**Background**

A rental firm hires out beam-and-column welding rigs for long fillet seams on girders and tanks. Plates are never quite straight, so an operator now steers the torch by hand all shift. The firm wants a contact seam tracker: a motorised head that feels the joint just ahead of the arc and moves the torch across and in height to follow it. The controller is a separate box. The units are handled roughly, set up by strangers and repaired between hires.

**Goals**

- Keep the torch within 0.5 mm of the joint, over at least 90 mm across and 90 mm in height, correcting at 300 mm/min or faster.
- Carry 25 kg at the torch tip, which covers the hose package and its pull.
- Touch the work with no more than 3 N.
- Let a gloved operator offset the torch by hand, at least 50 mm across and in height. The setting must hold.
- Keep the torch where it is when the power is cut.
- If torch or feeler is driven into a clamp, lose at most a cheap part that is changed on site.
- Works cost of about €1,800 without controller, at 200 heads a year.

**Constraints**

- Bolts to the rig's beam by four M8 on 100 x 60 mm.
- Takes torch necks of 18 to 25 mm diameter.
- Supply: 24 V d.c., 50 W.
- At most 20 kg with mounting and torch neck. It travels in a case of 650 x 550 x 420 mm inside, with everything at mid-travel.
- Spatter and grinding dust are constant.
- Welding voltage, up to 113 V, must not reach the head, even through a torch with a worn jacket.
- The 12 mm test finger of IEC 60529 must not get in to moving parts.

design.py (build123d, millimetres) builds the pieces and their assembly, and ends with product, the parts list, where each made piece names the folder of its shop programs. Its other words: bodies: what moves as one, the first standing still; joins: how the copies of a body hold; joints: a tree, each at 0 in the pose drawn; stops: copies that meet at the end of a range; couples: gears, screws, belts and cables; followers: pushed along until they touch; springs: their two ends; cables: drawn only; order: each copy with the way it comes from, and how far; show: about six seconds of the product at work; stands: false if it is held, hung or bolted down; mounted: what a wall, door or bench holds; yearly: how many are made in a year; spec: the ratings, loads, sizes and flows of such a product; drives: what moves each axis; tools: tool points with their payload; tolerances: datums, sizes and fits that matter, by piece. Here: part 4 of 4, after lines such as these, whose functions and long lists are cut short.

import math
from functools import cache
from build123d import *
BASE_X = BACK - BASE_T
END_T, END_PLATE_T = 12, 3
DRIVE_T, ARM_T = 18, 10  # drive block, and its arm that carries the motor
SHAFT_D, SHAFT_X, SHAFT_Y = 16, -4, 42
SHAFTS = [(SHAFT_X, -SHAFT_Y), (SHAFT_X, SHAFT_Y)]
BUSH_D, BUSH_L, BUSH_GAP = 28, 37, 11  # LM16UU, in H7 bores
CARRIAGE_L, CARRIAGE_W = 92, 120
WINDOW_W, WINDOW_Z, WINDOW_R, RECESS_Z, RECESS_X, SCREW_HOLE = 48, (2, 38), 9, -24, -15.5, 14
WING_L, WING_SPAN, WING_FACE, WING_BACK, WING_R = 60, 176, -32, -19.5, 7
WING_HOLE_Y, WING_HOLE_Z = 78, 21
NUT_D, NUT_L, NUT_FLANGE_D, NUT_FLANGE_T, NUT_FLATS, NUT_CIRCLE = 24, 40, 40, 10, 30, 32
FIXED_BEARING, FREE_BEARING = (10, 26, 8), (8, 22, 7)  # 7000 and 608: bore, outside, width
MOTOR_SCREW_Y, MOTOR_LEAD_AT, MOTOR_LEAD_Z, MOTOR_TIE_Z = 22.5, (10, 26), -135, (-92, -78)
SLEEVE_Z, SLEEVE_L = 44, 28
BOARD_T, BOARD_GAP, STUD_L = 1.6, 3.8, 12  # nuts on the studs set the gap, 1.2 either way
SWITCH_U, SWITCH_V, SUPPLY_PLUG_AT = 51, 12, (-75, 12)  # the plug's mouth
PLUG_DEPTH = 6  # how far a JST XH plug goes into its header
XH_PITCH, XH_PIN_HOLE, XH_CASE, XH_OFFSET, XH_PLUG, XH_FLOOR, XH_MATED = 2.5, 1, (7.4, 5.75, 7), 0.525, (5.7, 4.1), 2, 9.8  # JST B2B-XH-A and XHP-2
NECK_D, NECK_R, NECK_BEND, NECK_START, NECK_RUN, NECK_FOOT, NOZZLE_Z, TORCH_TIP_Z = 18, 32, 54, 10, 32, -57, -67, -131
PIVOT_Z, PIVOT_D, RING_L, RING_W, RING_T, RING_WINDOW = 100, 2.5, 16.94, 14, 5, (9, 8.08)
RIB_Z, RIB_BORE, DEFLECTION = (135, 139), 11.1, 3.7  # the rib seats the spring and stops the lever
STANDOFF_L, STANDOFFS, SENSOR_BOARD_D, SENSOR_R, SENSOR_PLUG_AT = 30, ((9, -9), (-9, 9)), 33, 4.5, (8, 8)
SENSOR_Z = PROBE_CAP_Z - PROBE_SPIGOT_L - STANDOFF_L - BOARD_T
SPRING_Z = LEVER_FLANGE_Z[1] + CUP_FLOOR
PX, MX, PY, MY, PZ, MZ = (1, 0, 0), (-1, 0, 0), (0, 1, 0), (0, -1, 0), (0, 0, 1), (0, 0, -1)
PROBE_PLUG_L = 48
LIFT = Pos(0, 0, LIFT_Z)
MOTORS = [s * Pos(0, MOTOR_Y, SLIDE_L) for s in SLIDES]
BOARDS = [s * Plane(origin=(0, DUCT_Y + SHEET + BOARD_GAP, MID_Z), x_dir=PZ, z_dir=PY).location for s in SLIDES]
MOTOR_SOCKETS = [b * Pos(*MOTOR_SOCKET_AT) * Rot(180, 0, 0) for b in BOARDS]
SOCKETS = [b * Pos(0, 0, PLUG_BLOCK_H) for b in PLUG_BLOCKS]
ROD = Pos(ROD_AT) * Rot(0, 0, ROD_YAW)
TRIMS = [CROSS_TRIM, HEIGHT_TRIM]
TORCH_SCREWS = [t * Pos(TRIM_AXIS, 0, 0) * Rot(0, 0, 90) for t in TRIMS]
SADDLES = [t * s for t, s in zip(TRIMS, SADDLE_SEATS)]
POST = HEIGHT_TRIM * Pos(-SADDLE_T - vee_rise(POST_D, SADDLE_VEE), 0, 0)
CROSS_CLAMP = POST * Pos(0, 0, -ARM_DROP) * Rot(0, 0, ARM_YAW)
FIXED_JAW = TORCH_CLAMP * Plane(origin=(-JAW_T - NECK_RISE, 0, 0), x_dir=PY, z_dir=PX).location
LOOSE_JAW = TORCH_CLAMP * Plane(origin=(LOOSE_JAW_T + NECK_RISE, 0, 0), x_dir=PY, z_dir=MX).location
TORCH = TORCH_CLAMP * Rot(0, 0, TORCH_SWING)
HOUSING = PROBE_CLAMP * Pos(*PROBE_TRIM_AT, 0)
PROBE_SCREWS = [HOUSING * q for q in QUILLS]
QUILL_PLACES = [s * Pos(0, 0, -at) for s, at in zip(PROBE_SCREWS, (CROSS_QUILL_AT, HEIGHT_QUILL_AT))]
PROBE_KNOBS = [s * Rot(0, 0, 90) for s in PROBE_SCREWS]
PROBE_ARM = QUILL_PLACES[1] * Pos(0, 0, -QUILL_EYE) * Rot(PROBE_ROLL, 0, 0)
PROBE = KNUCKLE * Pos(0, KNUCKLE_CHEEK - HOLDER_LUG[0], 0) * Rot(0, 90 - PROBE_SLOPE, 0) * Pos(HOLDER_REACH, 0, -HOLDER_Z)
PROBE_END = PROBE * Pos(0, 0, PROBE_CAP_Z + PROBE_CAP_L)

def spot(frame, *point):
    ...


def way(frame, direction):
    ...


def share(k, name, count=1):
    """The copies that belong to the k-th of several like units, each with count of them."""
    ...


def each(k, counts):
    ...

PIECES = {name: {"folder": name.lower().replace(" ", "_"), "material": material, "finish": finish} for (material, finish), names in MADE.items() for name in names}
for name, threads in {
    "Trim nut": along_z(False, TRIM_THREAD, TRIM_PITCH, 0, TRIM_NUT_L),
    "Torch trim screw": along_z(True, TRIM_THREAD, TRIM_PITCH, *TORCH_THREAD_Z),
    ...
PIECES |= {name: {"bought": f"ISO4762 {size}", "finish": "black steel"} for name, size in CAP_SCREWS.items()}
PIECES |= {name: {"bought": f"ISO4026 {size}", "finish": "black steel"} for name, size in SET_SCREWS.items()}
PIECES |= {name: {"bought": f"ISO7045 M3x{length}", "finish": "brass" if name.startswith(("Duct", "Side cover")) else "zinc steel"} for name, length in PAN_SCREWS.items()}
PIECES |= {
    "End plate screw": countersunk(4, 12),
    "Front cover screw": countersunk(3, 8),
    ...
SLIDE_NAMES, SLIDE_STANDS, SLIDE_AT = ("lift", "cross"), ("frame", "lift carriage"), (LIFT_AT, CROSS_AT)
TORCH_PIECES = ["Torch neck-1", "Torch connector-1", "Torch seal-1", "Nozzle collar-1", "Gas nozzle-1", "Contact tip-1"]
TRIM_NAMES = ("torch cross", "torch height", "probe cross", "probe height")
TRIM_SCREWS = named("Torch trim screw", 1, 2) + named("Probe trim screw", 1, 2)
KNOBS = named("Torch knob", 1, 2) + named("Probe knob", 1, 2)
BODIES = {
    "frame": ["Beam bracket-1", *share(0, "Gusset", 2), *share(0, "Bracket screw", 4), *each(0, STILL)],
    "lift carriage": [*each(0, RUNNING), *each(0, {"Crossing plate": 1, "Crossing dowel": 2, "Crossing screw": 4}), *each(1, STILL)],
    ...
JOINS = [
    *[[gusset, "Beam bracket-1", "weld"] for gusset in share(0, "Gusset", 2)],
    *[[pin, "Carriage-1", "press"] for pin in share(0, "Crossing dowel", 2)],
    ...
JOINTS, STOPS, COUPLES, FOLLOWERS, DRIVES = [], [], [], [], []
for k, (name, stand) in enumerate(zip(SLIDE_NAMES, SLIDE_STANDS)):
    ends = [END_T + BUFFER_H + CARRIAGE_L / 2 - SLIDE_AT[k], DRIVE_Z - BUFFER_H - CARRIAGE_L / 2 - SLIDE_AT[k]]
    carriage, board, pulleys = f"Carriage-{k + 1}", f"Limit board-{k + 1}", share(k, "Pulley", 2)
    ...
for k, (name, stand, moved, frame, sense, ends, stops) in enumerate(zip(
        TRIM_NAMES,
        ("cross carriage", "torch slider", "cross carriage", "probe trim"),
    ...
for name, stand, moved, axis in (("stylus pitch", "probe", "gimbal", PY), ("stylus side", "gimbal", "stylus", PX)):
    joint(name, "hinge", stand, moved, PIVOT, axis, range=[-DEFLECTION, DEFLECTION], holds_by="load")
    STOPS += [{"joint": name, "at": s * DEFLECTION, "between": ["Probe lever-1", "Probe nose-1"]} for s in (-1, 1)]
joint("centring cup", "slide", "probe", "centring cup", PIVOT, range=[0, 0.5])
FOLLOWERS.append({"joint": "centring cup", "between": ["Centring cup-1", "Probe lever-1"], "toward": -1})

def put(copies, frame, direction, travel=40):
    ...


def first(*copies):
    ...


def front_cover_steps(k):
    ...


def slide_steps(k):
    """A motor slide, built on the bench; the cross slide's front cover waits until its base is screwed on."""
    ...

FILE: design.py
def trim_steps(k):
    """Gib, screw, plates and knob of a torch trim whose body is on the slider."""
    frame, (near, far), screws = TRIMS[k], share(k, "Trim plate", 2), share(k, "Trim plate screw", 8)
    return [
        put(share(k, "Gib"), frame, PZ, 110), put(share(k, "Gib screw", 3), frame, PY, 15), put(TRIM_SCREWS[k], frame, PZ, 120),
        put(far, frame, MZ, 10), put(screws[4:], frame, MZ, 20),
        put(share(k, "Thrust washer"), frame, PZ, 25), put(near, frame, PZ, 25), put(screws[:4], frame, PZ, 20),
        put(share(k, "Wave washer"), frame, PZ, 15), put(KNOBS[k], frame, PZ, 15), put(share(k, "Knob set screw"), TORCH_SCREWS[k], PX, 15)]


def quill_steps(k, quill_name):
    frame, n = PROBE_KNOBS[k], k + 2
    return [
        put(share(n, "Wave washer"), frame, MZ, 70), put(TRIM_SCREWS[n], frame, MZ, 85), put(share(n, "Thrust washer"), frame, PZ, 15),
        put(KNOBS[n], frame, PZ, 15), put(share(n, "Knob set screw"), frame, PX, 15),
        put(f"@{quill_name}", frame, MZ, 55), put(share(k, "Key screw"), PROBE_SCREWS[k], PY, 12),
        *[put(each(m, {"Quill gib screw": 1, "Quill gib tip": 1}), HOUSING, PX, 20) for m in (2 * k, 2 * k + 1)]]  # both are set until the quill just drags


ORDER = [
    *slide_steps(0), *slide_steps(1),
    *[{"group": f"{TRIM_NAMES[k]} body", "steps": [first(body), put(share(k, "Saddle"), TRIMS[k], MX, 10), put(share(k, "Saddle screw", 4), TRIMS[k], MX)]} for k, body in enumerate(("Cross trim body-1", "Height trim body-1"))],
    {"group": "torch trim", "steps": [
        first("Cross slider-1"), *[put(share(k, "Trim nut"), TRIMS[k], PZ, 20) for k in (0, 1)],
        *[step for k in (0, 1) for step in (put(f"@{TRIM_NAMES[k]} body", TRIMS[k], PZ, 100), *trim_steps(k))]]},
    {"group": "loose jaw", "steps": [first("Loose torch jaw-1"), put(share(1, "Jaw insulator", 2), LOOSE_JAW, PZ, 15)]},
    {"group": "torch holder", "steps": [
        first("Torch arm-1"), put("Arm dowel-1", FIXED_JAW, PZ, 10), put("Fixed torch jaw-1", FIXED_JAW, PZ, 10), put("Arm screw-1", FIXED_JAW, PZ),
        put(share(0, "Jaw insulator", 2), FIXED_JAW, PZ, 15), put(TORCH_PIECES, FIXED_JAW, PZ, 130), put("@loose jaw", FIXED_JAW, PZ, 15), put(share(0, "Torch clamp screw", 2), FIXED_JAW, PZ),
        put("Cross clamp-1", CROSS_CLAMP, MX, 70), put("Arm pinch screw-1", CROSS_CLAMP, PZ, 25)]},
    *[{"group": name, "steps": [first(quill_copy), put(share(k + 2, "Trim nut"), QUILL_PLACES[k], PZ, 20)]} for k, (name, quill_copy) in enumerate((("cross quill", "Cross quill-1"), ("height quill", "Height quill-1")))],
    {"group": "probe trim unit", "steps": [first("Probe trim housing-1"), *quill_steps(0, "cross quill"), *quill_steps(1, "height quill")]},
    {"group": "gimbal lever", "steps": [first("Probe lever-1"), put("Magnet-1", PROBE, PZ, 5), put("Gimbal ring-1", PROBE, MZ, 25), put("Lever pin-1", PROBE, PX, 20)]},
    {"group": "probe head", "steps": [
        first("Probe cap-1"), put(share(0, "Standoff", 2), PROBE, MZ, 10), put("Sensor board-1", PROBE, MZ, 10), put(share(0, "Sensor board screw", 2), PROBE, MZ, 10),
        put("Probe socket-1", PROBE, PZ, 15), put(share(0, "Probe socket screw", 4), PROBE, PZ, 20)]},
    {"group": "probe unit", "steps": [
        first("Probe nose-1"), put("Insulating sleeve-1", PROBE, MZ, 70), put("Probe holder-1", PROBE, MZ, 70),
        put("Centring spring-1", PROBE, MZ, 50), put("Centring cup-1", PROBE, MZ, 35), put("@gimbal lever", PROBE, MZ, 90),
        put("Gimbal screw-1", PROBE, MY, 10), put("Gimbal screw-2", PROBE, PY, 10), put("Probe boot-1", PROBE, MZ, 15),
        put("Probe body-1", PROBE, PZ, 30), put("@probe head", PROBE, PZ, 45), put("Probe cap screw-1", PROBE, PX, 15), put("Probe cap screw-2", PROBE, PY, 15),
        put("Stylus collet-1", PROBE, MZ, 12), put("Stylus-1", PROBE, MZ, 12), put(share(0, "Stylus set screw", 2), PROBE, PY, 10),
        put("Stylus tip-1", PROBE, MZ, 12), put("Thumb screw-1", PROBE, MX, 10)]},
    # The rod lines both clamps up; they slide on it to find their dowels, and are pinched last.
    {"group": "rod unit", "steps": [first("Main rod-1"), put("Rod clamp-2", LIFT, PZ, 200), put("Rod clamp-1", LIFT, PZ, 45)]},

    first("Beam bracket-1"), put(share(0, "Gusset", 2), LIFT, (0.7, -0.7, 0), 20),  # welded, then painted
    put("@lift slide", LIFT, MX), put(share(0, "Bracket screw", 4), LIFT, PX, 25),
    put("Crossing plate-1", LIFT, MX, 10), put(share(0, "Crossing dowel", 2), LIFT, MX), put("@cross slide", LIFT, MX), put(share(0, "Crossing screw", 4), LIFT, MX, 80), *front_cover_steps(1),
    put(share(0, "Rod clamp dowel", 2), LIFT, MX, 20), put("@rod unit", LIFT, MX, 15), put(share(0, "Rod clamp screw", 4), LIFT, MX, 70), put(share(0, "Rod pinch screw", 2), LIFT, MY, 25),
    put("@torch trim", ROD, MX), put("Saddle cap-1", SADDLES[0], PZ, 15), put(share(0, "Saddle cap screw", 2), SADDLES[0], PZ),
    put("Probe clamp-1", ROD, MZ, 90), put("Probe clamp screw-1", ROD, PY, 25), put("@probe trim unit", ROD, MY), put("Quill clamp screw-1", ROD, PZ, 25),
    put("Probe arm-1", PROBE_ARM, MX, 75), put("Quill pinch screw-1", QUILL_PLACES[1], MY, 20), put("Knuckle-1", PROBE_ARM, PX, 20), put("Knuckle set screw-1", PROBE_ARM, PY, 10),
    put("@probe unit", PROBE_ARM, PY), put("Swivel screw-1", PROBE_ARM, MY, 35), put("Probe plug-1", PROBE, PZ, 15),
    put("Torch post-1", SADDLES[1], PZ, 20), put("Saddle cap-2", SADDLES[1], PZ, 15), put(share(1, "Saddle cap screw", 2), SADDLES[1], PZ),
    put("@torch holder", POST, MZ), put("Post pinch screw-1", CROSS_CLAMP, MX, 30),
    *[put(each(k, {"Slide plug": 1, "Plug sleeve": 1}), SOCKETS[k], PZ, 15) for k in (0, 1)],
]


# ---------------------------------------------------------------- cables
def cable(d, *legs, finish="black rubber"):
    """Each leg is a body, a frame and places in it, each with its heading."""
    return {"d": d, "finish": finish, "through": [[body, spot(frame, *point), way(frame, Vector(heading).normalized())] for body, frame, *points in legs for point, heading in points]}


# The controller stands apart and is left out: 100 to 240 V, 2 A in; its stop button cuts the 24 V rail and shorts both motors.
# 24 V, 4 A rail: two H-bridges, limited to 0.4 A (lift, raising) and 0.25 A (lowering, cross), each feed a motor (0.9 A rated) through the slide's cable, contacts 1 and 2, 0.75 mm2.
#   On each limit board the two normally closed switches lie in series with the motor, each bridged by a 100 V diode, so that each blocks its own direction only.
#   The motor's lead plugs into the board from outside the duct.
#   The switches' normally open contacts report the ends on contacts 3 and 4. The slides have no brake and no encoder: the probe closes the loop.
# 5 V, 0.1 A rail: the probe's shielded cable, 6 x 0.14 mm2, brings it to four Hall sensors and takes their outputs back.
# The three cables pass over the beam and hang behind it.
OUT_OF_PLUG = [((0, 0, SLEEVE_Z), PZ), ((0, 0, SLEEVE_Z + SLEEVE_L), PZ)]
CABLES = [
    cable(7, ("frame", SOCKETS[0], *OUT_OF_PLUG),
          ("frame", LIFT, ((22, -214, 5), (6, -5, -6)), ((68, -214, -26), (8, 5, -2)), ((108, -110, 9), (3, 9, 5)), ((167, 70, 121), (3, 8, 5)), ((170, 198, 188), (-4, 9, 0)),
           ((60, 238, 145), (-9, 0, -4)), ((-79, 228, 71), (-7, 0, -7)), ((-200, 228, -38), (-9, 0, -5)), ((-270, 228, -70), (-9, 0, -4)))),
    cable(7, ("lift carriage", SOCKETS[1], *OUT_OF_PLUG),
          ("frame", LIFT, ((80, 40, 320), (3, 8, -3)), ((92, 140, 270), (0, 7, -6)), ((40, 226, 175), (-8, 2, -6)), ((-153, 228, 71), (-9, 0, -3.5)), ((-259, 228, 30), (-9, 0, -3.5)))),
    cable(6, ("probe", PROBE_END, ((0, 0, PROBE_PLUG_L - 10), PZ), ((0, 0, PROBE_PLUG_L + 5), PZ)),
          ("frame", LIFT, ((103, -112, -42), (5, 2, 9)), ((159, -65, 56), (5, 6, 8)), ((199, 60, 152), (1, 9, 4)), ((188, 200, 198), (-5, 8, 0)), ((20, 246, 150), (-9, 0, -4)),
           ((-138, 238, 68), (-9, 0, -5)), ((-260, 238, -4), (-9, 0, -5)))),
    cable(3.5, ("probe", PROBE_END, ((0, 0, -10), MZ)), ("probe", PROBE, ((*SENSOR_PLUG_AT, SENSOR_Z + BOARD_T + 7), MZ)), finish="grey plastic"),
]
for k, stand in enumerate(SLIDE_STANDS):
    supply_plug = (SUPPLY_PLUG_AT[0] + PLUG_DEPTH, SUPPLY_PLUG_AT[1], BOARD_T + 3.5)
    CABLES += [
        cable(3, (stand, SOCKETS[k], ((0, 0, -10), MZ)), (stand, BOARDS[k], (supply_plug, PX)), finish="grey plastic"),
        cable(3.2, (stand, MOTORS[k], ((*MOTOR_LEAD_AT, MOTOR_LEAD_Z + 4), MZ), ((*MOTOR_LEAD_AT, MOTOR_LEAD_Z), MZ)), (stand, MOTOR_SOCKETS[k], ((0, XH_OFFSET, XH_MATED), MZ)), finish="grey plastic")]


# ---------------------------------------------------------------- tolerances
def bores(d, z, places):
    return [{"at": [x, y, z], "d": d, "size": "H7", "position": 0.03, "ra": 1.6} for x, y in places]


TOLERANCES = {
    "End block": {"general": "ISO 2768-mK", "datums": [[BASE_X, 0, END_T / 2], [-20, 20, END_T]], "features": bores(SHAFT_D, 2, SHAFTS) + bores(FREE_BEARING[1], END_T / 2, [(0, 0)])},
    "Drive block": {"general": "ISO 2768-mK", "datums": [[BASE_X, 0, DRIVE_T / 2], [-20, 20, 0]], "features": bores(SHAFT_D, 2, SHAFTS) + bores(FIXED_BEARING[1], DRIVE_T / 2, [(0, 0)])},
    "Carriage": {"general": "ISO 2768-mK", "datums": [[WING_FACE, WING_HOLE_Y, WING_HOLE_Z / 2], [0, -CARRIAGE_W / 2, 0]], "features": bores(BUSH_D, 0, SHAFTS) + bores(NUT_D, RECESS_Z, [(0, 0)])},
    "Gimbal ring": {"general": "ISO 2768-mK", "datums": [[0, RING_W / 2, RING_T / 2], [-RING_W / 2, 0, RING_T / 3]], "features": [
        feature for s in (-1, 1) for feature in ({"at": [s * RING_WINDOW[1] / 2, 0, RING_T / 3], "place": 0.015}, {"at": [0, s * RING_L / 2, RING_T / 3], "size": "h8", "position": 0.03})]},
}

product = {
    "name": "Welding seam tracker",
    "yearly": 200,
    "pieces": PIECES,
    "bodies": BODIES,
    "joins": JOINS,
    "joints": JOINTS,
    "stops": STOPS,
    "couples": COUPLES,
    "followers": FOLLOWERS,
    "springs": [{"copy": "Centring spring-1", "from": ["centring cup", spot(PROBE, 0, 0, SPRING_Z)], "to": ["probe", spot(PROBE, 0, 0, RIB_Z[0])]}],
    "drives": DRIVES,
    "tools": [{"on": "Contact tip-1", "at": spot(TORCH, 0, 0, TORCH_TIP_Z), "payload_kg": 25}],
    "cables": CABLES,
    "order": ORDER,
    "tolerances": TOLERANCES,
    "show": [
        {"move": {"lift": 36, "cross": -35}, "seconds": 1.2},
        {"move": {"lift": 0, "cross": -20}, "seconds": 1.2},
        {"move": {"stylus pitch": 3}, "seconds": 0.3},
        {"move": {"lift": 12, "stylus pitch": 0}, "seconds": 0.6},
        {"move": {"stylus side": 3}, "seconds": 0.3},
        {"move": {"cross": 40, "stylus side": 0}, "seconds": 1.4},
        {"move": {"lift": 0, "cross": 0}, "seconds": 1},
    ],
    "stands": False,
    "mounted": ["Beam bracket-1"],
    # The mass is an estimate: 13 kg for the head, and 2.5 kg for the bracket and torch neck that are drawn with it.
    "spec": {"grams": 15500, "volts": 24, "watts": 50, "loads": [{"on": "Torch neck-1", "newtons": 245, "way": [0, 0, -1]}]},
}
